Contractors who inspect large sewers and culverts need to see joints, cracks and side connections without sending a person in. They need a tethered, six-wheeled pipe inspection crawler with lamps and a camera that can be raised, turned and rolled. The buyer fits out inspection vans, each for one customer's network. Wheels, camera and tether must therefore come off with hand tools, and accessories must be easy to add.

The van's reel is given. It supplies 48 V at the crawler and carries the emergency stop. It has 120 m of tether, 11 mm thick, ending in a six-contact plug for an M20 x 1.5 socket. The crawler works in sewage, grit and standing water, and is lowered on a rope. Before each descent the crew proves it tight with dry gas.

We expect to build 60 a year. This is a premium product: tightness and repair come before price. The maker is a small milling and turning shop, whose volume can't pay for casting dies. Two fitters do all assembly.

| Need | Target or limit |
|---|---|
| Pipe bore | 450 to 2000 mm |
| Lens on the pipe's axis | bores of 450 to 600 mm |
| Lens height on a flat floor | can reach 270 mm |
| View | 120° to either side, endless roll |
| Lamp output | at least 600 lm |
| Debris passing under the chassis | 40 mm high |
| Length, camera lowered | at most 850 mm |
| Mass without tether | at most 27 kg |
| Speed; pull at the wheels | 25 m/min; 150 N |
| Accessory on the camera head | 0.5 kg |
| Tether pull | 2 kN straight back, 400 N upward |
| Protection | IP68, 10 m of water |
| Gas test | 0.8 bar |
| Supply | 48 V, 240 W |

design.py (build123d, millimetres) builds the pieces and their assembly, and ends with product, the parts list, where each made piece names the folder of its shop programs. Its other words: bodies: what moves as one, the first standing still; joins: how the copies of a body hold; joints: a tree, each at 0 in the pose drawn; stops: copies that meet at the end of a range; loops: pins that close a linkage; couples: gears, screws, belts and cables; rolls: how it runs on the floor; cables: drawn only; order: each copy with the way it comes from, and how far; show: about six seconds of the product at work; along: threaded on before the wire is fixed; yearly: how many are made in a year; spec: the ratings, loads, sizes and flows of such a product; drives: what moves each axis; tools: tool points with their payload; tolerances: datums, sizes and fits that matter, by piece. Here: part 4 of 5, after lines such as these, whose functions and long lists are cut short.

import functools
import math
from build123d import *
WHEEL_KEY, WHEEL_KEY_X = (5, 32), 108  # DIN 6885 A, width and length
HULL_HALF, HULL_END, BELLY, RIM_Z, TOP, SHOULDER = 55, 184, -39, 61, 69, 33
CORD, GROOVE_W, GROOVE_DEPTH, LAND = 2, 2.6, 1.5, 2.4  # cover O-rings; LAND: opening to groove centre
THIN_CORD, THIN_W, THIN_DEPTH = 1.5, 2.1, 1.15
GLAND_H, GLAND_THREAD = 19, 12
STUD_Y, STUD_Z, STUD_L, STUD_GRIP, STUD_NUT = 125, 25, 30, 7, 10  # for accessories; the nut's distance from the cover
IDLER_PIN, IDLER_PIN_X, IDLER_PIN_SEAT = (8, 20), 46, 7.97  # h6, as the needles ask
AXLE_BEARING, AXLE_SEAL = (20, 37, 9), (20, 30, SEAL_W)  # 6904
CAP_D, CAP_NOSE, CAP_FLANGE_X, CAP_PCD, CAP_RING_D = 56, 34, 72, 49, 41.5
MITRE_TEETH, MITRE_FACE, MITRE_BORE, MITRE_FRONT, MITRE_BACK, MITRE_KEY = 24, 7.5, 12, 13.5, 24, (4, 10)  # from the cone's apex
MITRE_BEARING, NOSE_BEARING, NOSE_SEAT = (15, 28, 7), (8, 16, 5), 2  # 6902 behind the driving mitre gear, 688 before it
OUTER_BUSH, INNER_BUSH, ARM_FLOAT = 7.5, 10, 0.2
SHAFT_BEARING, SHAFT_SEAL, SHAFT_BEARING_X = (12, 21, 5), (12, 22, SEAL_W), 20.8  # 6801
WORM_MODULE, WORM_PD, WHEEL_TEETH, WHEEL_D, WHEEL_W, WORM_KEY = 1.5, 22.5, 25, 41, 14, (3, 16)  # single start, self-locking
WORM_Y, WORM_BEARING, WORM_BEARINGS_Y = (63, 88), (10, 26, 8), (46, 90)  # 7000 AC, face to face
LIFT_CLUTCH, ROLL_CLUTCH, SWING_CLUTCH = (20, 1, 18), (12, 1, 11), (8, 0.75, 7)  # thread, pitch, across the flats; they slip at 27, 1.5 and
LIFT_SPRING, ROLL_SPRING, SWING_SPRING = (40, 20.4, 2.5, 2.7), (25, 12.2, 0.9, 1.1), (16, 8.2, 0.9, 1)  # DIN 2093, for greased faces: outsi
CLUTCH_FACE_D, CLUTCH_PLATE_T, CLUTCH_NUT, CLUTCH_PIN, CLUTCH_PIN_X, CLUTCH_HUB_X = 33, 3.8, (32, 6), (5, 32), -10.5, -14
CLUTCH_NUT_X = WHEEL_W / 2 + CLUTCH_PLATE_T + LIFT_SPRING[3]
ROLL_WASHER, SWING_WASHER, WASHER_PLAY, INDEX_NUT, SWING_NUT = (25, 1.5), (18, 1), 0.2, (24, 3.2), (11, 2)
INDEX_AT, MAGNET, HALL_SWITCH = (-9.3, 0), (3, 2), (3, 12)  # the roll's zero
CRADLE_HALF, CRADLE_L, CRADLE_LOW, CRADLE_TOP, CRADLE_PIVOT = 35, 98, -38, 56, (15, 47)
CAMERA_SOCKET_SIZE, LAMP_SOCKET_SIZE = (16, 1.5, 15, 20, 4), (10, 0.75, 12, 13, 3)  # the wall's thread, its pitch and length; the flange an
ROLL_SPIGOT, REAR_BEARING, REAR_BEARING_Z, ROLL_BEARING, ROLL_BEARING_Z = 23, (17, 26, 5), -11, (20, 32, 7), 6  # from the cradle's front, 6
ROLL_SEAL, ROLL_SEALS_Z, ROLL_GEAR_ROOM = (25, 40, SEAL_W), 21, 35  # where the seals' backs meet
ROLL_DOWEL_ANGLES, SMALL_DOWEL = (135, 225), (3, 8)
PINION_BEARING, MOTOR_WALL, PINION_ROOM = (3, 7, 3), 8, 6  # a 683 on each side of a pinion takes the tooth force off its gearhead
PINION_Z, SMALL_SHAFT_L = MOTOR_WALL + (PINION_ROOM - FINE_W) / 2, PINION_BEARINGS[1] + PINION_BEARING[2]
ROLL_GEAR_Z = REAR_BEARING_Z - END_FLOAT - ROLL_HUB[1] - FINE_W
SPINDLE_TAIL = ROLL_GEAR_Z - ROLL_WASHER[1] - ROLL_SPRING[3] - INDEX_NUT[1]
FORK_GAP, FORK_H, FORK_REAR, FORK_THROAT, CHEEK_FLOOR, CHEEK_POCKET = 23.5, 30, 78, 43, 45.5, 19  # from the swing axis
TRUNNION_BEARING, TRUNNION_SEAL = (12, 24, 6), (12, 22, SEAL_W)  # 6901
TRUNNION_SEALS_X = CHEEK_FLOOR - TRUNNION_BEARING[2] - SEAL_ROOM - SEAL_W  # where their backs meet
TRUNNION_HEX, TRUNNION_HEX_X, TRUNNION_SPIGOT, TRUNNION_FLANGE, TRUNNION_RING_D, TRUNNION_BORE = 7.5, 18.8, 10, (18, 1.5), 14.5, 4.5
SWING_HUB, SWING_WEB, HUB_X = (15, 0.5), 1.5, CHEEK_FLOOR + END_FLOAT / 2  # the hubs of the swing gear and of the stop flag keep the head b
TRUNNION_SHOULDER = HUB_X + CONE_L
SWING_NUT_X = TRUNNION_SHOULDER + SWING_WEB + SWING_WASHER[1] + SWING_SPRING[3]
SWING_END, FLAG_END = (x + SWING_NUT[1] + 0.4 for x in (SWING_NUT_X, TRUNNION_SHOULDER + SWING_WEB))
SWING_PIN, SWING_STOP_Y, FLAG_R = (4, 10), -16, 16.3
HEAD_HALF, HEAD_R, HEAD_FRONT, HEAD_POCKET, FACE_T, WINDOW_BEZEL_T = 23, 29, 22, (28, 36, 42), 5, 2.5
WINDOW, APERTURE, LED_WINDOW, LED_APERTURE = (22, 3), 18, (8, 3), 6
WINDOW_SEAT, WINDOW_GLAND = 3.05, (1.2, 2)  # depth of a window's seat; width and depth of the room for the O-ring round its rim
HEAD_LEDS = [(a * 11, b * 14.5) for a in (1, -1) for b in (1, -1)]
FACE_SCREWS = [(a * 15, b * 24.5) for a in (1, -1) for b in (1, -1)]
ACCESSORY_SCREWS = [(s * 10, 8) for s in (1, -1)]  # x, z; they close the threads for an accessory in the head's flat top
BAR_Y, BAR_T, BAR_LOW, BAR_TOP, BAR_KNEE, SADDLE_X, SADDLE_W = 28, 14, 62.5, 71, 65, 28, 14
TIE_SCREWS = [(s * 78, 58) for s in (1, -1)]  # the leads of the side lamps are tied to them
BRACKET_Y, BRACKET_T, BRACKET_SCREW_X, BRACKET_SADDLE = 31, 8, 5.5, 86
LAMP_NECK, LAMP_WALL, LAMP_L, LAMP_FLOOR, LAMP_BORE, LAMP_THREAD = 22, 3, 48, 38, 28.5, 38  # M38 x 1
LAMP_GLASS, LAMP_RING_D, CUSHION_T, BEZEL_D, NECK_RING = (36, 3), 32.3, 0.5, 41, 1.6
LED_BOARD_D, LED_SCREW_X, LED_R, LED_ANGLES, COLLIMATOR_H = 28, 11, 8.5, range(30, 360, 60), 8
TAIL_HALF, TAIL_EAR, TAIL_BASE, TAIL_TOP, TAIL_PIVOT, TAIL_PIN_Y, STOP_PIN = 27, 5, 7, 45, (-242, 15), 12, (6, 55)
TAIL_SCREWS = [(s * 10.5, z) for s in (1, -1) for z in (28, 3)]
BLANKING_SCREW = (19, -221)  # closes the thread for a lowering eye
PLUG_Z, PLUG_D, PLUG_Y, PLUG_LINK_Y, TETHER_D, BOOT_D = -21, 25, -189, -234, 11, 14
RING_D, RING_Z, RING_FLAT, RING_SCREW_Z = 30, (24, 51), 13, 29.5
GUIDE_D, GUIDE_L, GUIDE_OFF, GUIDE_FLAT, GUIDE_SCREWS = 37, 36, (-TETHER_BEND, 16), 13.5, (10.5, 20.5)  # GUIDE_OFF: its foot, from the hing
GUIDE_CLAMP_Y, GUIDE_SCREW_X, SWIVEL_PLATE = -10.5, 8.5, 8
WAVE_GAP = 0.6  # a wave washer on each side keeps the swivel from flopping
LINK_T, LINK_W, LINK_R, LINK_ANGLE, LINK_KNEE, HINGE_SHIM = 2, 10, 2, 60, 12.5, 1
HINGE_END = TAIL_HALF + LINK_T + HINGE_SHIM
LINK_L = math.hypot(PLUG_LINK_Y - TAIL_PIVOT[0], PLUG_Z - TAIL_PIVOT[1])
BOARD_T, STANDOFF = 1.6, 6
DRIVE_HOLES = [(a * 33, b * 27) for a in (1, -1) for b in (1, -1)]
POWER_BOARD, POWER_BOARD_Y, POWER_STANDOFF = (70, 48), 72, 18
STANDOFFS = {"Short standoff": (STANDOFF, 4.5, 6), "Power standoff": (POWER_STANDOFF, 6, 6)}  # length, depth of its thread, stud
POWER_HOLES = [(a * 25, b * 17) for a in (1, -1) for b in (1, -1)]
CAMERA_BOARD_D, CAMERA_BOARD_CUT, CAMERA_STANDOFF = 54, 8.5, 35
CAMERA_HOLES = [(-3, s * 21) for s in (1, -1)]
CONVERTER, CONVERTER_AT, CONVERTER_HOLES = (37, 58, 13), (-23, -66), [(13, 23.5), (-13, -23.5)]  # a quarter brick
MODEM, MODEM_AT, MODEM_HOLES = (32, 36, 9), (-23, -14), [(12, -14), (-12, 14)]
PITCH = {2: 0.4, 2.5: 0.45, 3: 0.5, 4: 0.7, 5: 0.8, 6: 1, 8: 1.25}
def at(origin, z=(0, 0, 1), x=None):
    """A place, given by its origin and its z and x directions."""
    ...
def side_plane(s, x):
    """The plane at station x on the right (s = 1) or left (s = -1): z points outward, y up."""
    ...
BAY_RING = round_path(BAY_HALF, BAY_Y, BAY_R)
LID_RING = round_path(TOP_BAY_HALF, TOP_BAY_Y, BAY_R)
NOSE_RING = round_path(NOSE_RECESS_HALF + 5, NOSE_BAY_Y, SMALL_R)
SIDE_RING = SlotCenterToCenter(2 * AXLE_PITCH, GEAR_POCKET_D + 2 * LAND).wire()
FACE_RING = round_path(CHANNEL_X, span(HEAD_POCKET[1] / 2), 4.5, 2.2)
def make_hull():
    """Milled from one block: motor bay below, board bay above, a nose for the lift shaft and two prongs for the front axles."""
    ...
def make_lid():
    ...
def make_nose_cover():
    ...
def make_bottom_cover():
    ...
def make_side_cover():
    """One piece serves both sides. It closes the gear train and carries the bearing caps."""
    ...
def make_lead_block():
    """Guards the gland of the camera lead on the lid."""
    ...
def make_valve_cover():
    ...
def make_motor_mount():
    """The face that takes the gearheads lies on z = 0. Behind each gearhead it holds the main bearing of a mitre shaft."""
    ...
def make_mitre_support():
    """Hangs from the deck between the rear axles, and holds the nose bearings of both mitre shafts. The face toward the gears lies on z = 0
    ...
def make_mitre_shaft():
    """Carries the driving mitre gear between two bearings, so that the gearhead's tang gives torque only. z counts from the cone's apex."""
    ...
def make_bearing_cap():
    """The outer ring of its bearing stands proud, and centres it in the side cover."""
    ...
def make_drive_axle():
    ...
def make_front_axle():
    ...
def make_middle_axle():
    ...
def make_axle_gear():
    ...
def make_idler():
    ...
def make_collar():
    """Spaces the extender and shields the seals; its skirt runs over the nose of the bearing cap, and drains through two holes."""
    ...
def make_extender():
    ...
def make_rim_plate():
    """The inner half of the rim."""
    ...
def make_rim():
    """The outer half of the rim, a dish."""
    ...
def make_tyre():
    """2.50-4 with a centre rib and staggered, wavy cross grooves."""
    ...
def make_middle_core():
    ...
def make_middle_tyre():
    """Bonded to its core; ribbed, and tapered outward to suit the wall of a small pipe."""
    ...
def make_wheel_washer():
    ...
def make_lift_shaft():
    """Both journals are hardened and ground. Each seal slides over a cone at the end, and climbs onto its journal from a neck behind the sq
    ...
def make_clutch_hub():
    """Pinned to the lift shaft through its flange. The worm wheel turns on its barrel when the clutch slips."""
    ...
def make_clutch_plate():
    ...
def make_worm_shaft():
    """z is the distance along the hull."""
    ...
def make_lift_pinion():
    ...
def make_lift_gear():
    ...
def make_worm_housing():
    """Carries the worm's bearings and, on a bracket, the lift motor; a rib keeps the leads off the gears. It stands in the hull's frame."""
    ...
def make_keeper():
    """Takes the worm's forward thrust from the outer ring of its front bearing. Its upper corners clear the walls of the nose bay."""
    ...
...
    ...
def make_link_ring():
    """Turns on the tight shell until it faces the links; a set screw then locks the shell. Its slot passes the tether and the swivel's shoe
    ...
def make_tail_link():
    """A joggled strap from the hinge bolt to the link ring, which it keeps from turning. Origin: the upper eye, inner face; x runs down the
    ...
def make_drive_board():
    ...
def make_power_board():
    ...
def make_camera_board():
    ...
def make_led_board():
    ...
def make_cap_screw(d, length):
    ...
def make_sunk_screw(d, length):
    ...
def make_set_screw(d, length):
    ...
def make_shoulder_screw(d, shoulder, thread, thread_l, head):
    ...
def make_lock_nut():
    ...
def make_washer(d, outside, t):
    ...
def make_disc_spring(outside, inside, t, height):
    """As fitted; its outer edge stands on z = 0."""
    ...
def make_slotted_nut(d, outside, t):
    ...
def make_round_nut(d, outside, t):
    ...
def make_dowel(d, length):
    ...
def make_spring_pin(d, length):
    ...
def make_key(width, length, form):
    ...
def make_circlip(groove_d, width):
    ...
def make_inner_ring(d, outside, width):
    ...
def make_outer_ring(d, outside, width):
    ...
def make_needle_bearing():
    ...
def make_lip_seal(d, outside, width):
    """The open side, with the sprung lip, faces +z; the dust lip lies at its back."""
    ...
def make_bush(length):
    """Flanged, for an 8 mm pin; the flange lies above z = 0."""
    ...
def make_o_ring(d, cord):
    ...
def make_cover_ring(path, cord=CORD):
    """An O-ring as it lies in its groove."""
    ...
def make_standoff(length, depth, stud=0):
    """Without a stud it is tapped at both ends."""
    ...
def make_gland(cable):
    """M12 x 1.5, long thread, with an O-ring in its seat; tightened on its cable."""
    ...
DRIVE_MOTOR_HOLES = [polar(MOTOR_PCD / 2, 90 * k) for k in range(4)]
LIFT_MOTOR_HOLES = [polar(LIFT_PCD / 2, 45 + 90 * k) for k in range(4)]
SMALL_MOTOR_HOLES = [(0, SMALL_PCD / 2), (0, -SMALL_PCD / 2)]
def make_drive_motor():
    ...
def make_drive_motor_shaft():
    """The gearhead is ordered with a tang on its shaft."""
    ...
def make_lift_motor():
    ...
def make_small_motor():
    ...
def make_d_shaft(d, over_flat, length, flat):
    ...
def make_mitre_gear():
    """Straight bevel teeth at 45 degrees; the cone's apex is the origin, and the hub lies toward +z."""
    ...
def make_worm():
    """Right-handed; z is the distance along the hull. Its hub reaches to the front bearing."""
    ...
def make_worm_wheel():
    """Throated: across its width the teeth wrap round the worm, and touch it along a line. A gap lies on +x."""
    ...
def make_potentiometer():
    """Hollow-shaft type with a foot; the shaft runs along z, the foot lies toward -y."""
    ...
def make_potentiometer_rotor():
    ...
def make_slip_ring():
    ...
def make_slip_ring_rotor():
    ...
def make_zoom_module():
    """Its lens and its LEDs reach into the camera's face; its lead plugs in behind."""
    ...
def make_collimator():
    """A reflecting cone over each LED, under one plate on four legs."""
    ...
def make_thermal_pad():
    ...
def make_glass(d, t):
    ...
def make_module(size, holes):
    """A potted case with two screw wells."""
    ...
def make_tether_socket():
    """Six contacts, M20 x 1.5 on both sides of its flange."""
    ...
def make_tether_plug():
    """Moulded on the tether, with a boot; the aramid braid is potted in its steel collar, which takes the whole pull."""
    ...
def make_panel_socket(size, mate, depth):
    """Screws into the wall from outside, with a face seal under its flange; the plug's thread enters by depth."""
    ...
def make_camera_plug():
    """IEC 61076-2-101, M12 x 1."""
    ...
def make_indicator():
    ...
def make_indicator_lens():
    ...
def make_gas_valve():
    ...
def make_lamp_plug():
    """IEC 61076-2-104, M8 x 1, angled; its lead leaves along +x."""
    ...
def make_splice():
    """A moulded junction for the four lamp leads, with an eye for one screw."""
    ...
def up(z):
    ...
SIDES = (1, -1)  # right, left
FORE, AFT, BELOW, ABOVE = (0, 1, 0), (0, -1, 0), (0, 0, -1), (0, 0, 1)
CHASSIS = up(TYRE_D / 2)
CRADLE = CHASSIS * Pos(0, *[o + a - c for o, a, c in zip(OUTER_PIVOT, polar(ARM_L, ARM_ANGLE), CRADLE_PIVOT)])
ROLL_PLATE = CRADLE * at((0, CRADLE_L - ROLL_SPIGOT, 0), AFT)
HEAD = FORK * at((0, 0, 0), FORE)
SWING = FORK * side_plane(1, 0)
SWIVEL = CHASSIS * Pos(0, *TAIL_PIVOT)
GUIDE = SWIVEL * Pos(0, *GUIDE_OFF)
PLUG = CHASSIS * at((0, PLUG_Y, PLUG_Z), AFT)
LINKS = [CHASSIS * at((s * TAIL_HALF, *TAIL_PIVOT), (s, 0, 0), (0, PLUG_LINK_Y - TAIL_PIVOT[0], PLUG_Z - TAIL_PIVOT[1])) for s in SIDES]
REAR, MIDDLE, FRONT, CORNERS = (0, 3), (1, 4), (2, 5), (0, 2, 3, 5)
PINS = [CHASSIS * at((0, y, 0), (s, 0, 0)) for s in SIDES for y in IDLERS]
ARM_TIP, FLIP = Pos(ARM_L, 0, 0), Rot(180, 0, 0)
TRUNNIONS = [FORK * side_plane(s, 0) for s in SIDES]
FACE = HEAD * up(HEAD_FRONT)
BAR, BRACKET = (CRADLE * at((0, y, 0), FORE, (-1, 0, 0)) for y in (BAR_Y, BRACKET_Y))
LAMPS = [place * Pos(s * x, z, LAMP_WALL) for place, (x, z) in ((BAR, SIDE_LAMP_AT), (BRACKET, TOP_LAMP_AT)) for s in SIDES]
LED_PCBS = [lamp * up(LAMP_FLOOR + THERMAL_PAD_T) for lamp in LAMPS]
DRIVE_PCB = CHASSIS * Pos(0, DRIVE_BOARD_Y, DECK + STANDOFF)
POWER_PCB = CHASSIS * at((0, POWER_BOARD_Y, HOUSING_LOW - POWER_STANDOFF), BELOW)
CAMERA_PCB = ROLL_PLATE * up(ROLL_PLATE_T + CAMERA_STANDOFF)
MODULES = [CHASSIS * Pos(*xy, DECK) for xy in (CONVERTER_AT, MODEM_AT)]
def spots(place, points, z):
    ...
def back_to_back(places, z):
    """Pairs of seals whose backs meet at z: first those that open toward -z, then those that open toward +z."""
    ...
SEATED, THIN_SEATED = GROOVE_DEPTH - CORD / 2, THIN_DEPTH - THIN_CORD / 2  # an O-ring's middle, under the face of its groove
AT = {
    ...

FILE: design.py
    "Gear trunnion": TRUNNIONS[:1], "Wire trunnion": TRUNNIONS[1:], "Trunnion O-ring": [t * up(HEAD_HALF - THIN_SEATED) for t in TRUNNIONS],
    "Swing gear": [SWING * up(HUB_X)], "Swing washer": [SWING * up(TRUNNION_SHOULDER + SWING_WEB)], "Swing spring": [SWING * up(SWING_NUT_X - SWING_SPRING[3])],
    "Stop flag": [TRUNNIONS[1] * up(HUB_X)], "Swing nut": [SWING * up(SWING_NUT_X), TRUNNIONS[1] * up(TRUNNION_SHOULDER + SWING_WEB)],
    **{f"Trunnion bearing {ring}": [t * up(CHEEK_FLOOR - TRUNNION_BEARING[2]) for t in TRUNNIONS] for ring in ("inner", "outer")},
    "Trunnion seal": back_to_back(TRUNNIONS, TRUNNION_SEALS_X),
    "Accessory screw": [HEAD * at((x, -HEAD_R, z), (0, -1, 0)) for x, z in ACCESSORY_SCREWS],
    "Camera head": [HEAD], "Zoom module": [HEAD], "Camera face": [FACE], "Face O-ring": [FACE * up(-THIN_SEATED)],
    "Window": [FACE * up(FACE_T - WINDOW_SEAT)], "LED window": spots(FACE, HEAD_LEDS, FACE_T - WINDOW_SEAT),
    "Window O-ring": [FACE * up(FACE_T - WINDOW_GLAND[1] / 2)], "LED O-ring": spots(FACE, HEAD_LEDS, FACE_T - WINDOW_GLAND[1] / 2),
    "Window bezel": [FACE * up(FACE_T)], "Face screw": spots(FACE, FACE_SCREWS, FACE_T + WINDOW_BEZEL_T),
    # lamps
    "Lamp bar": [BAR], "Lamp bracket": [BRACKET], "Saddle": [CRADLE * Pos(s * SADDLE_X, BAR_Y, CRADLE_TOP) for s in SIDES],
    "Bar screw": spots(CRADLE, [(s * SADDLE_X, BAR_Y + BAR_T / 2) for s in SIDES], BAR_TOP),
    "Bracket screw": spots(CRADLE, [(s * BRACKET_SCREW_X, BRACKET_Y + BRACKET_T / 2) for s in SIDES], BRACKET_SADDLE),
    "Side lamp can": LAMPS[:2], "Top lamp can": LAMPS[2:], "Bezel": LAMPS, "Lamp gland": [lamp * up(-LAMP_WALL) * FLIP for lamp in LAMPS],
    "Lamp glass": [lamp * up(LAMP_L) for lamp in LAMPS], "Lamp O-ring": [lamp * up(LAMP_L - THIN_SEATED) for lamp in LAMPS],
    "Neck O-ring": [lamp * up(NECK_RING + THIN_W / 2) for lamp in LAMPS], "Thermal pad": [lamp * up(LAMP_FLOOR) for lamp in LAMPS], "LED board": LED_PCBS,
    "Collimator": [pcb * up(BOARD_T) for pcb in LED_PCBS], "Cushion": [lamp * up(LAMP_L + LAMP_GLASS[1]) for lamp in LAMPS], "Tie screw": [p * FLIP for p in spots(BAR, TIE_SCREWS, 0)],
    "LED screw": [pcb * Pos(s * LED_SCREW_X, 0, BOARD_T) for pcb in LED_PCBS for s in SIDES],
    # tail
    "Tail screw": [CHASSIS * at((x, -HULL_END - TAIL_BASE, z), AFT) for x, z in TAIL_SCREWS], "Blanking screw": [CHASSIS * Pos(*BLANKING_SCREW, TAIL_TOP - 3)],
    "Tether socket": [CHASSIS * at((0, -HULL_END, PLUG_Z), AFT)], "Plug shell": [PLUG], "Tether plug": [PLUG],
    "Link ring": [PLUG], "Ring screw": [PLUG * at((0, -RING_D / 2, RING_SCREW_Z), AFT)],
    "Tail link": LINKS, "Link screw": [link * Pos(LINK_L, 0, RING_FLAT + LINK_T - TAIL_HALF) for link in LINKS],
    "Hinge shim": [SWIVEL * side_plane(s, TAIL_HALF + LINK_T) for s in SIDES],
    "Hinge bolt": [SWIVEL * at((HINGE_END, 0, 0), (-1, 0, 0))], "Hinge nut": [SWIVEL * side_plane(1, HINGE_END)],
    "Wave washer": [SWIVEL * side_plane(s, TAIL_HALF - TAIL_EAR - (WAVE_GAP + 0.5) / 2) for s in SIDES],
    "Stop pin": [SWIVEL * at((-STOP_PIN[1] / 2, TAIL_PIN_Y, 0), (1, 0, 0))],
    "Swivel": [SWIVEL], "Guide": [GUIDE], "Guide jaw": [GUIDE],
    "Guide screw": [GUIDE * at((GUIDE_SCREW_X, GUIDE_FLAT + SWIVEL_PLATE, z), FORE) for z in GUIDE_SCREWS],
    "Jaw screw": [GUIDE * at((5, GUIDE_CLAMP_Y, z), (1, 0, 0)) for z in GUIDE_SCREWS],

    # electrics
    "Drive board": [DRIVE_PCB], "Power board": [POWER_PCB], "Camera board": [CAMERA_PCB],
    "Short standoff": spots(DRIVE_PCB, DRIVE_HOLES, -STANDOFF), "Power standoff": spots(POWER_PCB, POWER_HOLES, -POWER_STANDOFF),
    "Long standoff": spots(CAMERA_PCB, CAMERA_HOLES, -CAMERA_STANDOFF), "Standoff screw": [p * FLIP for p in spots(ROLL_PLATE, CAMERA_HOLES, 0)],
    "Board screw": spots(DRIVE_PCB, DRIVE_HOLES, BOARD_T) + spots(POWER_PCB, POWER_HOLES, BOARD_T) + spots(CAMERA_PCB, CAMERA_HOLES, BOARD_T),
    "Converter": MODULES[:1], "Modem": MODULES[1:], "Module screw": spots(MODULES[0], CONVERTER_HOLES, 5) + spots(MODULES[1], MODEM_HOLES, 5),
}


def copies(name, piece):
    return [place * piece for place in AT[name]]


if __name__ == "__main__":
    assembly = Compound(children=[
        *copies("Hull", make_hull()),  # Hull
        *copies("Lid", make_lid()),  # Lid
        *copies("Nose cover", make_nose_cover()),  # Nose cover
        *copies("Bottom cover", make_bottom_cover()),  # Bottom cover
        *copies("Side cover", make_side_cover()),  # Side cover
        *copies("Lid O-ring", make_cover_ring(LID_RING)),  # Lid O-ring
        *copies("Nose O-ring", make_cover_ring(NOSE_RING)),  # Nose O-ring
        *copies("Bottom O-ring", make_cover_ring(BAY_RING)),  # Bottom O-ring
        *copies("Side O-ring", make_cover_ring(SIDE_RING)),  # Side O-ring
        *copies("Lid screw", make_sunk_screw(4, 14)),  # Lid screw
        *copies("Bottom screw", make_sunk_screw(3, 10)),  # Bottom screw
        *copies("Side screw", make_cap_screw(4, 16)),  # Side screw
        *copies("Side stud", make_set_screw(5, STUD_L)),  # Side stud
        *copies("Stud nut", make_lock_nut()),  # Stud nut
        *copies("Lead block", make_lead_block()),  # Lead block
        *copies("Block O-ring", make_o_ring(17, THIN_CORD)),  # Block O-ring
        *copies("Block screw", make_cap_screw(4, 10)),  # Block screw
        *copies("Lead gland", make_gland(6)),  # Lead gland
        *copies("Indicator", make_indicator()),  # Indicator
        *copies("Indicator lens", make_indicator_lens()),  # Indicator lens
        *copies("Gas valve", make_gas_valve()),  # Gas valve
        *copies("Valve cover", make_valve_cover()),  # Valve cover
        *copies("Valve cover screw", make_sunk_screw(3, 8)),  # Valve cover screw
        *copies("Drive axle", make_drive_axle()),  # Drive axle
        *copies("Middle axle", make_middle_axle()),  # Middle axle
        *copies("Front axle", make_front_axle()),  # Front axle
        *copies("Axle bearing inner", make_inner_ring(*AXLE_BEARING)),  # Axle bearing inner
        *copies("Axle bearing outer", make_outer_ring(*AXLE_BEARING)),  # Axle bearing outer
        *copies("Axle seal", make_lip_seal(*AXLE_SEAL)),  # Axle seal
        *copies("Axle gear", make_axle_gear()),  # Axle gear
        *copies("Idler", make_idler()),  # Idler
        *copies("Needle bearing", make_needle_bearing()),  # Needle bearing
        *copies("Idler pin", make_dowel(*IDLER_PIN)),  # Idler pin
        *copies("Bearing cap", make_bearing_cap()),  # Bearing cap
        *copies("Cap O-ring", make_o_ring(CAP_RING_D - THIN_CORD, THIN_CORD)),  # Cap O-ring
        *copies("Cap screw", make_cap_screw(3, 10)),  # Cap screw
        *copies("Motor mount", make_motor_mount()),  # Motor mount
        *copies("Drive motor", make_drive_motor()),  # Drive motor
        *copies("Drive motor shaft", make_drive_motor_shaft()),  # Drive motor shaft
        *copies("Drive motor screw", make_sunk_screw(3, 20)),  # Drive motor screw
        *copies("Mount screw", make_sunk_screw(5, 12)),  # Mount screw
        *copies("Mount dowel", make_dowel(4, 10)),  # Mount dowel
        *copies("Mitre support", make_mitre_support()),  # Mitre support
        *copies("Support screw", make_sunk_screw(4, 12)),  # Support screw
        *copies("Mitre shaft", make_mitre_shaft()),  # Mitre shaft
        *copies("Mitre bearing inner", make_inner_ring(*MITRE_BEARING)),  # Mitre bearing inner
        *copies("Mitre bearing outer", make_outer_ring(*MITRE_BEARING)),  # Mitre bearing outer
        *copies("Nose bearing inner", make_inner_ring(*NOSE_BEARING)),  # Nose bearing inner
        *copies("Nose bearing outer", make_outer_ring(*NOSE_BEARING)),  # Nose bearing outer
        *copies("Mitre gear", make_mitre_gear()),  # Mitre gear
        *copies("Mitre key", make_key(*MITRE_KEY, "B")),  # Mitre key
        *copies("Mitre circlip", make_circlip(11.5, 1.6)),  # Mitre circlip
        *copies("Wheel key", make_key(*WHEEL_KEY, "A")),  # Wheel key
        *copies("Collar", make_collar()),  # Collar
        *copies("Extender", make_extender()),  # Extender
        *copies("Extender screw", make_set_screw(5, 16)),  # Extender screw
        *copies("Rim plate", make_rim_plate()),  # Rim plate
        *copies("Rim", make_rim()),  # Rim
        *copies("Tyre", make_tyre()),  # Tyre
        *copies("Rim screw", make_cap_screw(6, 25)),  # Rim screw
        *copies("Middle core", make_middle_core()),  # Middle core
        *copies("Middle tyre", make_middle_tyre()),  # Middle tyre
        *copies("Wheel washer", make_wheel_washer()),  # Wheel washer
        *copies("Wheel screw", make_sunk_screw(6, 16)),  # Wheel screw
        *copies("Lift shaft", make_lift_shaft()),  # Lift shaft
        *copies("Clutch hub", make_clutch_hub()),  # Clutch hub
        *copies("Clutch pin", make_spring_pin(*CLUTCH_PIN)),  # Clutch pin
        *copies("Worm wheel", make_worm_wheel()),  # Worm wheel
        *copies("Clutch plate", make_clutch_plate()),  # Clutch plate
        *copies("Clutch spring", make_disc_spring(*LIFT_SPRING)),  # Clutch spring
        *copies("Clutch nut", make_slotted_nut(LIFT_CLUTCH[0], *CLUTCH_NUT)),  # Clutch nut
        *copies("Hub screw", make_set_screw(4, 5)),  # Hub screw
        *copies("Shaft bearing inner", make_inner_ring(*SHAFT_BEARING)),  # Shaft bearing inner
        *copies("Shaft bearing outer", make_outer_ring(*SHAFT_BEARING)),  # Shaft bearing outer
        *copies("Shaft seal", make_lip_seal(*SHAFT_SEAL)),  # Shaft seal
        *copies("Potentiometer", make_potentiometer()),  # Potentiometer
        *copies("Potentiometer rotor", make_potentiometer_rotor()),  # Potentiometer rotor
        *copies("Potentiometer screw", make_cap_screw(3, 8)),  # Potentiometer screw
        *copies("Worm housing", make_worm_housing()),  # Worm housing
        *copies("Worm shaft", make_worm_shaft()),  # Worm shaft
        *copies("Worm key", make_key(*WORM_KEY, "A")),  # Worm key
        *copies("Worm", make_worm()),  # Worm
        *copies("Worm bearing inner", make_inner_ring(*WORM_BEARING)),  # Worm bearing inner
        *copies("Worm bearing outer", make_outer_ring(*WORM_BEARING)),  # Worm bearing outer
        *copies("Keeper", make_keeper()),  # Keeper
        *copies("Keeper screw", make_sunk_screw(4, 10)),  # Keeper screw
        *copies("Lift motor", make_lift_motor()),  # Lift motor
        *copies("Lift motor shaft", make_d_shaft(8, 7, 20, 15)),  # Lift motor shaft
        *copies("Lift motor screw", make_sunk_screw(3, 12)),  # Lift motor screw
        *copies("Lift pinion", make_lift_pinion()),  # Lift pinion
        *copies("Lift gear", make_lift_gear()),  # Lift gear
        *copies("Housing screw", make_cap_screw(4, 16)),  # Housing screw
        *copies("Housing dowel", make_dowel(4, 10)),  # Housing dowel
        *copies("Right inner arm", make_right_inner_arm()),  # Right inner arm
        *copies("Left inner arm", make_left_inner_arm()),  # Left inner arm
        *copies("Outer arm", make_outer_arm()),  # Outer arm
        *copies("Arm strip", make_arm_strip()),  # Arm strip
        *copies("Strip screw", make_sunk_screw(3, 8)),  # Strip screw
        *copies("Arm washer", make_arm_washer()),  # Arm washer
        *copies("Arm screw", make_sunk_screw(5, 12)),  # Arm screw
        *copies("Outer bush", make_bush(OUTER_BUSH)),  # Outer bush
        *copies("Inner bush", make_bush(INNER_BUSH)),  # Inner bush
        *copies("Base pivot", make_base_pivot()),  # Base pivot
        *copies("Outer pivot", make_outer_pivot()),  # Outer pivot
        *copies("Inner pivot", make_inner_pivot()),  # Inner pivot
        *copies("Base pivot screw", make_sunk_screw(5, 20)),  # Base pivot screw
        *copies("Outer pivot screw", make_sunk_screw(5, 40)),  # Outer pivot screw
        *copies("Inner pivot screw", make_sunk_screw(5, 30)),  # Inner pivot screw
        *copies("Cradle", make_cradle()),  # Cradle
        *copies("Cradle back", make_cradle_back()),  # Cradle back
        *copies("Back O-ring", make_o_ring(47, THIN_CORD)),  # Back O-ring
        *copies("Back screw", make_cap_screw(3, 20)),  # Back screw
        *copies("Splice", make_splice()),  # Splice
        *copies("Splice screw", make_cap_screw(3, 10)),  # Splice screw
        *copies("Lamp socket", make_panel_socket(LAMP_SOCKET_SIZE, 8, 7)),  # Lamp socket
        *copies("Lamp plug", make_lamp_plug()),  # Lamp plug
        *copies("Camera socket", make_panel_socket(CAMERA_SOCKET_SIZE, 12, 8)),  # Camera socket
        *copies("Camera plug", make_camera_plug()),  # Camera plug
        *copies("Roll housing", make_roll_housing()),  # Roll housing
        *copies("Roll O-ring", make_o_ring(55, CORD)),  # Roll O-ring
        *copies("Roll housing screw", make_sunk_screw(4, 16)),  # Roll housing screw
        *copies("Roll bearing inner", make_inner_ring(*ROLL_BEARING)),  # Roll bearing inner
        *copies("Roll bearing outer", make_outer_ring(*ROLL_BEARING)),  # Roll bearing outer
        *copies("Rear bearing inner", make_inner_ring(*REAR_BEARING)),  # Rear bearing inner
        *copies("Rear bearing outer", make_outer_ring(*REAR_BEARING)),  # Rear bearing outer
        *copies("Roll seal", make_lip_seal(*ROLL_SEAL)),  # Roll seal
        *copies("Spindle", make_spindle()),  # Spindle
        *copies("Roll gear", make_roll_gear()),  # Roll gear
        *copies("Roll washer", make_roll_washer()),  # Roll washer
        *copies("Roll spring", make_disc_spring(*ROLL_SPRING)),  # Roll spring
        *copies("Index nut", make_index_nut()),  # Index nut
        *copies("Index magnet", make_dowel(*MAGNET)),  # Index magnet
        *copies("Index switch", make_dowel(*HALL_SWITCH)),  # Index switch
        *copies("Roll plate", make_roll_plate()),  # Roll plate
        *copies("Roll plate screw", make_cap_screw(3, 10)),  # Roll plate screw
        *copies("Roll motor", make_small_motor()),  # Roll motor
        *copies("Roll motor shaft", make_d_shaft(3, 2.5, SMALL_SHAFT_L, SMALL_SHAFT_L - PINION_Z)),  # Roll motor shaft
        *copies("Roll motor screw", make_sunk_screw(2, 12)),  # Roll motor screw
        *copies("Fine pinion", make_fine_pinion()),  # Fine pinion
        *copies("Pinion bearing inner", make_inner_ring(*PINION_BEARING)),  # Pinion bearing inner
        *copies("Pinion bearing outer", make_outer_ring(*PINION_BEARING)),  # Pinion bearing outer
        *copies("Small dowel", make_dowel(*SMALL_DOWEL)),  # Small dowel
        *copies("Slip ring", make_slip_ring()),  # Slip ring
        *copies("Slip ring rotor", make_slip_ring_rotor()),  # Slip ring rotor
        *copies("Camera fork", make_camera_fork()),  # Camera fork
        *copies("Spindle O-ring", make_o_ring(21, THIN_CORD)),  # Spindle O-ring
        *copies("Spindle screw", make_sunk_screw(3, 10)),  # Spindle screw
        *copies("Cheek cover", make_cheek_cover()),  # Cheek cover
        *copies("Cheek O-ring", make_cover_ring(CHEEK_RING, THIN_CORD)),  # Cheek O-ring
        *copies("Cheek screw", make_sunk_screw(3, 10)),  # Cheek screw
        *copies("Swing motor", make_small_motor()),  # Swing motor
        *copies("Swing motor shaft", make_d_shaft(3, 2.5, SMALL_SHAFT_L, SMALL_SHAFT_L - PINION_Z)),  # Swing motor shaft
        *copies("Swing motor screw", make_sunk_screw(2, 12)),  # Swing motor screw
        *copies("Swing idler", make_swing_idler()),  # Swing idler
        *copies("Swing pin", make_dowel(*SWING_PIN)),  # Swing pin
        *copies("Gear trunnion", make_gear_trunnion()),  # Gear trunnion
        *copies("Swing gear", make_swing_gear()),  # Swing gear
        *copies("Swing washer", make_swing_washer()),  # Swing washer
        *copies("Swing spring", make_disc_spring(*SWING_SPRING)),  # Swing spring
        *copies("Swing nut", make_round_nut(SWING_CLUTCH[0], *SWING_NUT)),  # Swing nut
        *copies("Wire trunnion", make_wire_trunnion()),  # Wire trunnion
        *copies("Stop flag", make_stop_flag()),  # Stop flag
        *copies("Trunnion O-ring", make_o_ring(TRUNNION_RING_D - THIN_CORD, THIN_CORD)),  # Trunnion O-ring
        *copies("Trunnion bearing inner", make_inner_ring(*TRUNNION_BEARING)),  # Trunnion bearing inner
        *copies("Trunnion bearing outer", make_outer_ring(*TRUNNION_BEARING)),  # Trunnion bearing outer
        *copies("Trunnion seal", make_lip_seal(*TRUNNION_SEAL)),  # Trunnion seal
        *copies("Camera head", make_camera_head()),  # Camera head
        *copies("Accessory screw", make_set_screw(4, 5)),  # Accessory screw
        *copies("Zoom module", make_zoom_module()),  # Zoom module
        *copies("Camera face", make_camera_face()),  # Camera face
        *copies("Face O-ring", make_cover_ring(FACE_RING, THIN_CORD)),  # Face O-ring
        *copies("Face screw", make_sunk_screw(3, 14)),  # Face screw
        *copies("Window", make_glass(*WINDOW)),  # Window
        *copies("LED window", make_glass(*LED_WINDOW)),  # LED window
        *copies("Window O-ring", make_o_ring(WINDOW[0], THIN_CORD)),  # Window O-ring
        *copies("LED O-ring", make_o_ring(LED_WINDOW[0], THIN_CORD)),  # LED O-ring
        *copies("Window bezel", make_window_bezel()),  # Window bezel
        *copies("Lamp bar", make_lamp_bar()),  # Lamp bar
        *copies("Lamp bracket", make_lamp_bracket()),  # Lamp bracket
        *copies("Saddle", make_saddle()),  # Saddle
        *copies("Bar screw", make_sunk_screw(5, 25)),  # Bar screw
        *copies("Bracket screw", make_cap_screw(4, 20)),  # Bracket screw
        *copies("Tie screw", make_cap_screw(2.5, 6)),  # Tie screw
        *copies("Side lamp can", make_side_lamp_can()),  # Side lamp can
        *copies("Top lamp can", make_top_lamp_can()),  # Top lamp can
        *copies("Bezel", make_bezel()),  # Bezel
        *copies("Lamp gland", make_gland(3)),  # Lamp gland
        *copies("Lamp glass", make_glass(*LAMP_GLASS)),  # Lamp glass
        *copies("Cushion", make_washer(LAMP_BORE, LAMP_GLASS[0], CUSHION_T)),  # Cushion
        *copies("Lamp O-ring", make_o_ring(30.5, THIN_CORD)),  # Lamp O-ring
        *copies("Neck O-ring", make_o_ring(19.5, THIN_CORD)),  # Neck O-ring
        *copies("Thermal pad", make_thermal_pad()),  # Thermal pad
        *copies("LED board", make_led_board()),  # LED board
        *copies("LED screw", make_cap_screw(2.5, 6)),  # LED screw
        *copies("Collimator", make_collimator()),  # Collimator
        *copies("Tail fork", make_tail_fork()),  # Tail fork
        *copies("Tail screw", make_sunk_screw(5, 14)),  # Tail screw
        *copies("Blanking screw", make_cap_screw(4, 6)),  # Blanking screw
        *copies("Tether socket", make_tether_socket()),  # Tether socket
        *copies("Plug shell", make_plug_shell()),  # Plug shell
        *copies("Tether plug", make_tether_plug()),  # Tether plug
        *copies("Link ring", make_link_ring()),  # Link ring
        *copies("Ring screw", make_set_screw(4, 4)),  # Ring screw
        *copies("Tail link", make_tail_link()),  # Tail link
        *copies("Link screw", make_cap_screw(4, 6)),  # Link screw
        *copies("Hinge shim", make_washer(6, 12, HINGE_SHIM)),  # Hinge shim
        *copies("Hinge bolt", make_shoulder_screw(6, 2 * HINGE_END, 5, 9.5, (10, 4.5))),  # Hinge bolt
        *copies("Hinge nut", make_lock_nut()),  # Hinge nut
        *copies("Wave washer", make_washer(6.4, 12, 0.5)),  # Wave washer
        *copies("Stop pin", make_spring_pin(*STOP_PIN)),  # Stop pin
        *copies("Swivel", make_swivel()),  # Swivel
        *copies("Guide", make_guide()),  # Guide
        *copies("Guide jaw", make_guide_jaw()),  # Guide jaw
        *copies("Guide screw", make_sunk_screw(4, 16)),  # Guide screw
        *copies("Jaw screw", make_cap_screw(4, 12)),  # Jaw screw
        *copies("Drive board", make_drive_board()),  # Drive board
        *copies("Power board", make_power_board()),  # Power board
        *copies("Camera board", make_camera_board()),  # Camera board
        *copies("Short standoff", make_standoff(*STANDOFFS["Short standoff"])),  # Short standoff
        *copies("Power standoff", make_standoff(*STANDOFFS["Power standoff"])),  # Power standoff
        *copies("Long standoff", make_standoff(CAMERA_STANDOFF, 8)),  # Long standoff
        *copies("Standoff screw", make_sunk_screw(3, 8)),  # Standoff screw
        *copies("Board screw", make_cap_screw(3, 5)),  # Board screw
        *copies("Converter", make_module(CONVERTER, CONVERTER_HOLES)),  # Converter
        *copies("Modem", make_module(MODEM, MODEM_HOLES)),  # Modem
        *copies("Module screw", make_cap_screw(3, 10)),  # Module screw
    ])


# ======== The product
def named(name, *numbers):
    return [f"{name}-{k}" for k in numbers or range(1, len(AT[name]) + 1)]


def every(*names):
    return [copy for name in names for copy in named(name)]


def point(place, xyz=(0, 0, 0)):
    return [round(c, 3) + 0.0 for c in (place * Pos(xyz)).position]


def heading(place, way=ABOVE):
    return [round(c, 5) + 0.0 for c in (place * Pos(way)).position - place.position]


def made(name, material, finish, *threads):
    return {name: {"folder": name.lower().replace(" ", "_"), "material": material, "finish": finish, **({"threads": list(threads)} if threads else {})}}


def bought(names, what, finish=None, material=None, grams=None, threads=None):
    entry = {"bought": what, "finish": finish, "material": material, "grams": grams, "threads": threads}
    return {name: {k: v for k, v in entry.items() if v} for name in names.split(", ")}


def thread(male, d, z0, z1, pitch=None, xy=(0, 0)):
    return {"male": male, "d": d, "pitch": pitch or PITCH[d], "from": [*xy, z0], "to": [*xy, z1]}


def tapped(holes, d, depth):
    return [thread(False, d, 0, -depth, xy=[round(c, 3) for c in hole]) for hole in holes]


ALU, STAINLESS, GEAR_STEEL = "aluminium 6061-T6", "stainless steel 316", "alloy steel 42CrMo4"
AXLE_STEEL = "stainless steel 420"
PALE, RED, BLACK = "#c9ccd0 anodised aluminium", "#b8305c anodised aluminium", "black anodised aluminium"
BRIGHT, NBR = "stainless steel", "rubber NBR"
DRIVE_MOTOR = "planetary gear motor 42 mm, 24 V, 75 W, 70:1, 50 rpm, 10 N m, encoder, shaft with a tang"
LIFT_GEAR_MOTOR = "planetary gear motor with encoder, 36 mm, 24 V, 25 W, 100:1, 60 rpm, 3 N m"
CAMERA_MOTOR = "planetary gear motor 16 mm, 12 V, 27 rpm, 0.35 N m, encoder, shaft 17 long"  # a camera clutch slips before its gearhead carries that torque
POTENTIOMETER = "hollow-shaft potentiometer, 14 mm bore with a flat, 10 k, with end-of-travel contacts"
CAPSULE = "capsule slip ring 12.5 mm, 12 ways, 2 A"
PRESSURE_LAMP = "panel indicator M12, red LED 24 V, with sealing ring, IP68"

PIECES = {}
for names, material, finish in (
        ("Hull, Lid, Nose cover, Bottom cover, Side cover, Bearing cap, Lead block, Right inner arm, Left inner arm, Outer arm, Lamp bar, Tail fork, Swivel, Cheek cover, Camera fork, Middle core", ALU, PALE),
        ("Extender, Rim plate, Rim, Cradle, Cradle back, Roll housing, Camera head, Lamp bracket", ALU, RED),
        ("Saddle, Camera face, Window bezel", ALU, BLACK),
        ("Motor mount, Mitre support, Worm housing, Roll plate", ALU, "aluminium"),
        ("Drive axle, Middle axle, Front axle, Lift shaft, Base pivot, Inner pivot", AXLE_STEEL, BRIGHT),
        ("Outer pivot", AXLE_STEEL, "blackened steel"),
        ("Collar, Wheel washer, Arm washer, Guide, Link ring, Stop flag", STAINLESS, BRIGHT),
        ("Guide jaw", ALU, BLACK),
        ("Axle gear, Idler, Mitre shaft, Worm shaft, Keeper, Clutch plate, Lift pinion, Lift gear, Fine pinion", GEAR_STEEL, "steel"),
        ("Swing gear, Swing idler", "phosphor bronze", "bronze"),
        ("Roll gear", "brass C360", "brass"),
        ("Valve cover", "acetal (POM)", "white plastic"),
        ("Arm strip", "acetal (POM)", "black plastic"),
        ("Tail link, Roll washer, Swing washer", "stainless steel 304", BRIGHT),
        ("Middle tyre", "rubber NR", "black rubber"),
        ("Drive board, Power board, Camera board", "FR4", "green plastic"),
        ("LED board", "FR4", "white plastic")):
    for name in names.split(", "):
        PIECES |= made(name, material, finish)
for name in ("Side lamp can", "Top lamp can"):
    PIECES |= made(name, ALU, RED, thread(True, LAMP_THREAD, LAMP_L - 6, LAMP_L, 1))
PIECES |= made("Bezel", ALU, PALE, thread(False, LAMP_THREAD, LAMP_L - 7.5, LAMP_L - 0.5, 1))
PIECES |= made("Plug shell", STAINLESS, BRIGHT)
PIECES |= made("Clutch hub", GEAR_STEEL, "steel", thread(True, LIFT_CLUTCH[0], CLUTCH_NUT_X - 2, CLUTCH_NUT_X + CLUTCH_NUT[1], LIFT_CLUTCH[1]))
PIECES |= made("Spindle", AXLE_STEEL, BRIGHT, thread(True, ROLL_CLUTCH[0], SPINDLE_TAIL, ROLL_GEAR_Z - 0.5, ROLL_CLUTCH[1]))
PIECES |= made("Index nut", "brass C360", "brass", thread(False, ROLL_CLUTCH[0], 0, INDEX_NUT[1], ROLL_CLUTCH[1]))
PIECES |= made("Gear trunnion", AXLE_STEEL, BRIGHT, thread(True, SWING_CLUTCH[0], SWING_NUT_X - 1.5, SWING_END, SWING_CLUTCH[1]))
PIECES |= made("Wire trunnion", AXLE_STEEL, BRIGHT, thread(True, SWING_CLUTCH[0], TRUNNION_SHOULDER + 1.2, FLAG_END, SWING_CLUTCH[1]))
# Every screw goes in with medium threadlocker, which also keeps stainless threads from seizing. Gears and lip seals are packed with grease.
for names, size in (
        ("Lid screw", "ISO10642 M4x14"), ("Bottom screw, Spindle screw, Cheek screw", "ISO10642 M3x10"), ("Valve cover screw, Strip screw, Standoff screw", "ISO10642 M3x8"),
        ("Drive motor screw", "ISO10642 M3x20"), ("Lift motor screw", "ISO10642 M3x12"), ("Face screw", "ISO10642 M3x14"), ("Keeper screw", "ISO10642 M4x10"), ("Support screw", "ISO10642 M4x12"),
        ("Guide screw, Roll housing screw", "ISO10642 M4x16"),
        ("Wheel screw", "ISO10642 M6x16"), ("Arm screw, Mount screw", "ISO10642 M5x12"), ("Tail screw", "ISO10642 M5x14"), ("Bar screw", "ISO10642 M5x25"),
        ("Base pivot screw", "ISO10642 M5x20"), ("Inner pivot screw", "ISO10642 M5x30"), ("Outer pivot screw", "ISO10642 M5x40"),
        ("Roll motor screw, Swing motor screw", "ISO10642 M2x12"), ("Side stud", "ISO4026 M5x30"), ("Extender screw", "ISO4026 M5x16"), ("Ring screw", "ISO4026 M4x4"),
        ("Side screw, Housing screw", "ISO4762 M4x16"), ("Block screw", "ISO4762 M4x10"), ("Jaw screw", "ISO4762 M4x12"), ("Bracket screw", "ISO4762 M4x20"), ("Blanking screw, Link screw", "ISO4762 M4x6"),
        ("Cap screw, Splice screw, Roll plate screw, Module screw", "ISO4762 M3x10"), ("Back screw", "ISO4762 M3x20"), ("Potentiometer screw", "ISO4762 M3x8"), ("Board screw", "ISO4762 M3x5"),
        ("LED screw, Tie screw", "ISO4762 M2.5x6"), ("Rim screw", "ISO4762 M6x25"), ("Hub screw, Accessory screw", "ISO4026 M4x5"), ("Hinge nut, Stud nut", "ISO7040 M5"), ("Wave washer", "DIN137 M6"),
        ("Mount dowel, Housing dowel", "ISO2338 4x10"), ("Small dowel", "ISO2338 3x8")):
    PIECES |= bought(names, size, BRIGHT, "stainless steel 316")
for name, size in (("Mitre", 6902), ("Nose", 688), ("Shaft", 6801), ("Roll", 6804), ("Rear", 6803), ("Pinion", 683), ("Trunnion", 6901)):
    PIECES |= bought(f"{name} bearing inner, {name} bearing outer", f"BEARING {size}")
for name, what, inner, outer in (("Axle", "deep groove ball bearing 6904, 20 x 37 x 9", 12, 24), ("Worm", "angular contact ball bearing 7000 AC, 10 x 26 x 8", 6, 13)):
    PIECES |= bought(f"{name} bearing inner", what, "steel", "bearing steel 100Cr6", inner) | bought(f"{name} bearing outer", what, "steel", "bearing steel 100Cr6", outer)
for name, (outside, inside, t, fitted), free, newtons in (("Clutch spring", LIFT_SPRING, 3.45, 9800), ("Roll spring", ROLL_SPRING, 1.6, 830), ("Swing spring", SWING_SPRING, 1.25, 970)):
    PIECES |= bought(name, f"clutch disc spring {outside} x {inside} x {t}, pressed from {free} to {fitted} high, {newtons} N", "phosphated, dark grey", "spring steel 51CrV4")
for name, size in (("Block", "17x1.5"), ("Cap", "40x1.5"), ("Back", "47x1.5"), ("Roll", "55x2"), ("Spindle", "21x1.5"), ("Trunnion", "13x1.5"), ("Window", "22x1.5"), ("LED", "8x1.5"),
                   ("Lamp", "30.5x1.5"), ("Neck", "19.5x1.5")):
    PIECES |= bought(f"{name} O-ring", f"ORING {size}", "black rubber", NBR)
for name, path, cord in (("Lid", LID_RING, CORD), ("Nose", NOSE_RING, CORD), ("Bottom", BAY_RING, CORD), ("Side", SIDE_RING, CORD), ("Cheek", CHEEK_RING, THIN_CORD), ("Face", FACE_RING, THIN_CORD)):
    PIECES |= bought(f"{name} O-ring", f"O-ring NBR 70, {path.length / math.pi - cord:.0f} x {cord}, laid in its groove", "black rubber", NBR)
for name, size in (("Axle seal", AXLE_SEAL), ("Shaft seal", SHAFT_SEAL), ("Roll seal", ROLL_SEAL), ("Trunnion seal", TRUNNION_SEAL)):
    PIECES |= bought(name, "pressure shaft seal {} x {} x {}, DIN 3760 AS, sprung lip and dust lip, NBR, 3 bar".format(*size), "black rubber", NBR)
for name, form, (w, length), steel in (("Wheel key", "A", WHEEL_KEY, STAINLESS), ("Mitre key", "B", MITRE_KEY, "steel C45"), ("Worm key", "A", WORM_KEY, "steel C45")):
    PIECES |= bought(name, "square-ended " * (form == "B") + f"parallel key DIN6885 {form} {w} x {w} x {length}, {steel}", "steel", steel)
for name, (length, depth, stud) in STANDOFFS.items():
    PIECES |= bought(name, f"male-female hexagon standoff M3 x {length} + {stud}, 5.5 across flats, brass", "brass", "brass C360", threads=[thread(True, 3, -0.75, -stud), thread(False, 3, length, length - depth)])

for entry in (
        bought("Long standoff", f"hexagon standoff M3 x {CAMERA_STANDOFF}, female-female, 5.5 across flats, brass", "brass", "brass C360", threads=[thread(False, 3, 0, 8), thread(False, 3, CAMERA_STANDOFF, CAMERA_STANDOFF - 8)]),
        bought("Hinge bolt", "shoulder screw 6 x 60, M5, ISO 7379, stainless", BRIGHT, STAINLESS, threads=[thread(True, 5, 0, -9.5)]), bought("Hinge shim", "shim ring 6 x 12 x 1, stainless, DIN 988", BRIGHT, STAINLESS),
        bought("Idler pin", "hardened dowel pin 8 h6 x 20, steel, ground", "ground steel", "hardened steel, 60 HRC"), bought("Swing pin", "hardened dowel pin 4 m6 x 10, steel, ISO 8734", "ground steel", "hardened steel, 60 HRC"),
        bought("Stop pin", "slotted spring pin ISO 8752 6 x 55, heavy duty, stainless", BRIGHT, "stainless spring steel 301"),
        bought("Clutch pin", "slotted spring pin ISO 8752 5 x 32, heavy duty", "blackened steel", "spring steel"),
        bought("Clutch nut", "slotted lock nut KM4, M20 x 1, DIN 981", "steel", "steel C45", threads=[thread(False, LIFT_CLUTCH[0], 0, CLUTCH_NUT[1], LIFT_CLUTCH[1])]),
        bought("Swing nut", "slotted round panel nut M8x0.75, 11 wide, 2 thick, brass", "brass", "brass C360", threads=[thread(False, SWING_CLUTCH[0], 0, SWING_NUT[1], SWING_CLUTCH[1])]),
        bought("Worm", "worm module 1.5, single start, right hand, bore 10 with keyway, case-hardened and ground", "ground steel", "case-hardening steel 16MnCr5, 60 HRC"),
        bought("Worm wheel", "throated worm wheel module 1.5, 25 teeth, bore 20, CuSn12Ni", "bronze", "phosphor bronze"),
        bought("Index magnet", "MAGNET 3x2"), bought("Index switch", "Hall switch 3 x 12, 3.3 V, three-core lead", "black plastic", grams=0.2),
        bought("Tyre", "foam-filled tyre 2.50-4, lug tread", "black rubber", "rubber NR", 850),
        bought("Drive motor", DRIVE_MOTOR, "steel", grams=900, threads=tapped(DRIVE_MOTOR_HOLES, 3, 10)), bought("Drive motor shaft", DRIVE_MOTOR, "steel", grams=17),
        bought("Lift motor", LIFT_GEAR_MOTOR, "steel", grams=400, threads=tapped(LIFT_MOTOR_HOLES, 3, 7)), bought("Lift motor shaft", LIFT_GEAR_MOTOR, "steel", grams=10),
        bought("Roll motor, Swing motor", CAMERA_MOTOR, "steel", grams=48, threads=tapped(SMALL_MOTOR_HOLES, 2, 5)), bought("Roll motor shaft, Swing motor shaft", CAMERA_MOTOR, "steel", grams=1),
        bought("Mitre gear", "mitre gear module 1.5, 24 teeth, bore 12 with keyway, hardened", "steel", "steel C45"),
        bought("Mitre circlip", "shaft circlip DIN 471 12 x 1", "blackened steel", "spring steel"),
        bought("Needle bearing", "drawn cup needle bearing HK0808, 8 x 12 x 8", "steel", grams=3),
        *[bought(name, f"flanged plain bush 8 x 10 x {length}, flange 15, plastic", "dark grey plastic", "filled pa6 with solid lubricant") for name, length in (("Outer bush", OUTER_BUSH), ("Inner bush", INNER_BUSH))],
        bought("Potentiometer", POTENTIOMETER, "black plastic", grams=14), bought("Potentiometer rotor", POTENTIOMETER, "black plastic", grams=2),
        bought("Slip ring", CAPSULE, "black plastic", grams=8), bought("Slip ring rotor", CAPSULE, "black plastic", grams=1),
        bought("Zoom module", "zoom camera module 1080p, 12 V 3 W, with four LEDs and its lead plug", "black plastic", grams=60),
        bought("Window", "sapphire window 22 x 3", "clear", "glass"), bought("LED window", "toughened glass disc 8 x 3", "clear", "glass"), bought("Lamp glass", "toughened glass disc 36 x 3", "clear", "glass"),
        bought("Thermal pad", "insulating thermal pad 28 x 0.2, glass-reinforced silicone, 1.5 W/m K, punched", "grey rubber", grams=0.3),
        bought("Cushion", "flat ring 28.5 x 36 x 0.5, PTFE", "white plastic", "PTFE"), bought("Collimator", "six-cell LED lens 28 x 8, 40 degrees", "clear", "acrylic"),
        bought("Lead gland", "brass cable gland M12 x 1.5, long thread, with O-ring, cable 3 to 6.5 mm, IP68", "nickel", "brass C360", threads=[thread(True, 12, 0, -GLAND_THREAD, 1.5)]),
        bought("Lamp gland", "brass cable gland M12 x 1.5, long thread, with O-ring, cable 2 to 4 mm, IP68", "nickel", "brass C360", threads=[thread(True, 12, 0, -GLAND_THREAD, 1.5)]),
        bought("Indicator", PRESSURE_LAMP, "chrome", grams=12, threads=[thread(True, 12, 0, -14, 1.5)]), bought("Indicator lens", PRESSURE_LAMP, "red plastic", grams=1),
        bought("Gas valve", "flush fill valve M8 with seal, 3 bar", "brass", "brass C360", threads=[thread(True, 8, 0, -7)]),
        bought("Tether socket", "underwater bulkhead socket M20 x 1.5, 6 contacts, 10 A, with face seal", BRIGHT, grams=55, threads=[thread(True, 20, 0, -14, 1.5), thread(True, 20, 5, 19, 1.5)]),
        bought("Tether plug", "moulded underwater plug, keyed, 6 contacts, 10 A, with strain collar, 2 kN", "black plastic", grams=22),
        bought("Lamp socket", "sealed bulkhead socket M8 A, 4 contacts, M10 x 0.75, with face seal, IP68", "nickel", grams=6, threads=[thread(True, 10, 0, -12, 0.75), thread(False, 8, 3, -4, 1)]),
        bought("Lamp plug", "angled cable plug M8 A, 4 contacts, IP68", "black plastic", grams=6, threads=[thread(True, 8, -4, 3, 1)]),
        bought("Camera socket", "sealed bulkhead socket M12 A, 8 contacts, 2 A, M16 x 1.5, with face seal, IP68", "nickel", grams=18, threads=[thread(True, 16, 0, -15, 1.5), thread(False, 12, 4, -4, 1)]),
        bought("Camera plug", "moulded cable plug M12 A, 8 contacts, 2 A, IP68", "black plastic", grams=14, threads=[thread(True, 12, -4, 4, 1)]),
        bought("Splice", "moulded four-way cable splitter, IP68", "black plastic", grams=6),
        bought("Converter", "DC-DC converter 48 V (36 to 75) to 24 V, 400 W, potted quarter brick", "black plastic", grams=85),
        bought("Modem", "two-wire Ethernet and CAN link module, 24 V 2 W, potted", "black plastic", grams=22)):
    PIECES |= entry
PIECES["Mitre circlip"]["flexible"] = True

# ---- What moves as one
HANDS = ("right", "left")
AXLE_NAMES = [f"{hand} {place} axle" for hand in HANDS for place in ("rear", "middle", "front")]
BODIES = {"chassis": named("Hull")}
for k, axle_name in enumerate(AXLE_NAMES):
    own = [f"{name}-{k + 1}" for name in ("Axle gear", "Wheel washer", "Wheel screw")] + named("Axle bearing inner", k + 1, k + 7)
    own += named(("Drive axle", "Middle axle", "Front axle")[k % 3], k // 3 + 1)
    if k in MIDDLE:
        own += [f"{name}-{k // 3 + 1}" for name in ("Middle core", "Middle tyre")]
    else:
        n = CORNERS.index(k)
        own += [f"{name}-{n + 1}" for name in ("Wheel key", "Collar", "Extender", "Extender screw", "Rim plate", "Rim", "Tyre")] + named("Rim screw", *range(4 * n + 1, 4 * n + 5))
    if k in REAR:
        own += [f"Mitre {part}-{k // 3 + 1}" for part in ("gear", "key", "circlip")]
    BODIES[axle_name] = own
for k, hand in enumerate(HANDS):
    BODIES[f"{hand} motor shaft"] = [f"{name}-{k + 1}" for name in ("Drive motor shaft", "Mitre shaft", "Mitre bearing inner", "Nose bearing inner")] + [f"Mitre {part}-{k + 3}" for part in ("gear", "key", "circlip")]
    BODIES[f"{hand} outer arm"] = named("Outer arm", k + 1) + named("Outer bush", 2 * k + 1, 2 * k + 2)
for k in range(1, len(PINS) + 1):
    BODIES[f"idler {k}"] = [f"Idler-{k}", f"Needle bearing-{k}"]
BODIES |= {
    "inner arms": every("Lift shaft", "Clutch hub", "Clutch pin", "Worm wheel", "Clutch plate", "Clutch spring", "Clutch nut", "Shaft bearing inner", "Potentiometer rotor",
                        "Right inner arm", "Left inner arm", "Arm strip", "Strip screw", "Arm screw", "Inner bush") + named("Arm washer", 1, 2),
    "lift pinion": every("Lift motor shaft", "Lift pinion") + ["Hub screw-1"],
    "worm": every("Worm shaft", "Worm key", "Worm", "Worm bearing inner", "Lift gear") + ["Hub screw-2"],
    "cradle": every("Cradle", "Cradle back", "Back O-ring", "Back screw", "Splice", "Splice screw", "Lamp socket", "Lamp plug", "Outer pivot", "Inner pivot", "Outer pivot screw", "Inner pivot screw", "Roll housing", "Roll O-ring",
                    "Roll housing screw", "Roll bearing outer", "Rear bearing outer", "Roll seal", "Roll plate", "Roll plate screw", "Roll motor", "Roll motor screw", "Slip ring", "Camera board", "Long standoff", "Lamp bar",
                    "Lamp bracket", "Saddle", "Bar screw", "Bracket screw", "Side lamp can", "Top lamp can", "Bezel", "Lamp gland", "Lamp glass", "Lamp O-ring", "Neck O-ring", "Thermal pad", "LED board", "LED screw", "Standoff screw",
                    "Collimator", "Cushion", "Tie screw", "Camera socket", "Camera plug", "Index switch")
    + named("Arm washer", 5, 6, 7, 8) + ["Gas valve-2"] + named("Board screw", 9, 10) + named("Pinion bearing outer", 1, 2) + named("Small dowel", 1, 2),
    "roll pinion": ["Roll motor shaft-1", "Fine pinion-1"] + named("Pinion bearing inner", 1, 2),
    "fork": every("Camera fork", "Spindle", "Spindle O-ring", "Spindle screw", "Roll gear", "Roll washer", "Roll spring", "Index nut", "Index magnet", "Roll bearing inner", "Rear bearing inner", "Slip ring rotor",
                  "Cheek cover", "Cheek O-ring", "Cheek screw", "Swing motor", "Swing motor screw", "Swing pin", "Trunnion bearing outer", "Trunnion seal")
    + named("Pinion bearing outer", 3, 4) + named("Small dowel", 3, 4),
    "swing pinion": ["Swing motor shaft-1", "Fine pinion-2"] + named("Pinion bearing inner", 3, 4),
    "swing idler": named("Swing idler"),
    "head": every("Camera head", "Accessory screw", "Zoom module", "Camera face", "Face O-ring", "Face screw", "Window", "LED window", "Window O-ring", "LED O-ring", "Window bezel",
                  "Gear trunnion", "Wire trunnion", "Trunnion O-ring", "Trunnion bearing inner", "Stop flag", "Swing gear", "Swing washer", "Swing spring", "Swing nut"),
    "swivel": every("Swivel", "Guide", "Guide jaw", "Guide screw", "Jaw screw")}


def joined(how, name, *others):
    """Each copy of a piece with the copy that carries it."""
    others = others if len(others) > 1 else others * len(AT[name])
    return [[copy, other, how] for copy, other in zip(named(name), others)]


JOINS = [
    *joined("press", "Idler pin", "Hull-1"), *joined("press", "Needle bearing", *named("Idler")), *joined("press", "Axle seal", *named("Bearing cap") * 2),
    *joined("press", "Axle bearing outer", *["Hull-1"] * 6, *named("Bearing cap")), *joined("press", "Mount dowel", "Hull-1"), *joined("press", "Housing dowel", "Hull-1"),
    *joined("press", "Mitre bearing outer", "Motor mount-1"), *joined("press", "Nose bearing outer", "Mitre support-1"),
    *joined("glue", "Middle tyre", *named("Middle core")),
    *joined("press", "Shaft bearing outer", "Hull-1"), *joined("press", "Shaft seal", "Hull-1"),
    *joined("press", "Outer bush", *named("Outer arm", 1, 1, 2, 2)), *joined("press", "Inner bush", "Right inner arm-1", "Left inner arm-1"),
    *joined("press", "Roll bearing outer", "Roll housing-1"), *joined("press", "Rear bearing outer", "Roll housing-1"), *joined("press", "Roll seal", "Roll housing-1"),
    *joined("press", "Pinion bearing outer", "Roll plate-1", "Roll housing-1", "Camera fork-1", "Cheek cover-1"), *joined("press", "Small dowel", *["Roll housing-1"] * 2, *["Camera fork-1"] * 2),
    *joined("glue", "Slip ring", "Roll plate-1"), *joined("glue", "Slip ring rotor", "Spindle-1"),  # with a bead of silicone, which lets the rotor float and peels off for service
    *joined("glue", "Fine pinion", "Roll motor shaft-1", "Swing motor shaft-1"), *joined("press", "Swing pin", "Camera fork-1"), *joined("press", "Trunnion bearing outer", "Camera fork-1"),
    *joined("press", "Trunnion seal", "Camera fork-1"), *joined("glue", "Index magnet", "Index nut-1"), *joined("glue", "Index switch", "Roll plate-1"), *joined("glue", "Collimator", *named("LED board")),
    *joined("press", "Clutch pin", "Clutch hub-1"), *joined("press", "Gear trunnion", "Camera head-1"), *joined("press", "Wire trunnion", "Camera head-1"), *joined("press", "Stop pin", "Tail fork-1"),
    *joined("press", "Indicator lens", "Indicator-1")]  # sealed in by the lamp's maker

# ---- Axes
ACROSS = (1, 0, 0)


def hinge(name, on, moves, place, axis=ACROSS, **more):
    return {"name": name, "type": "hinge", "on": on, "moves": moves, "at": point(place), "axis": list(axis), **more}


def geared(follows, drive, ratio, follower, driver):
    return {"follows": follows, "drive": drive, "ratio": ratio, "between": [follower, driver]}


JOINTS, COUPLES, WHEEL_JOINTS = [], [], []
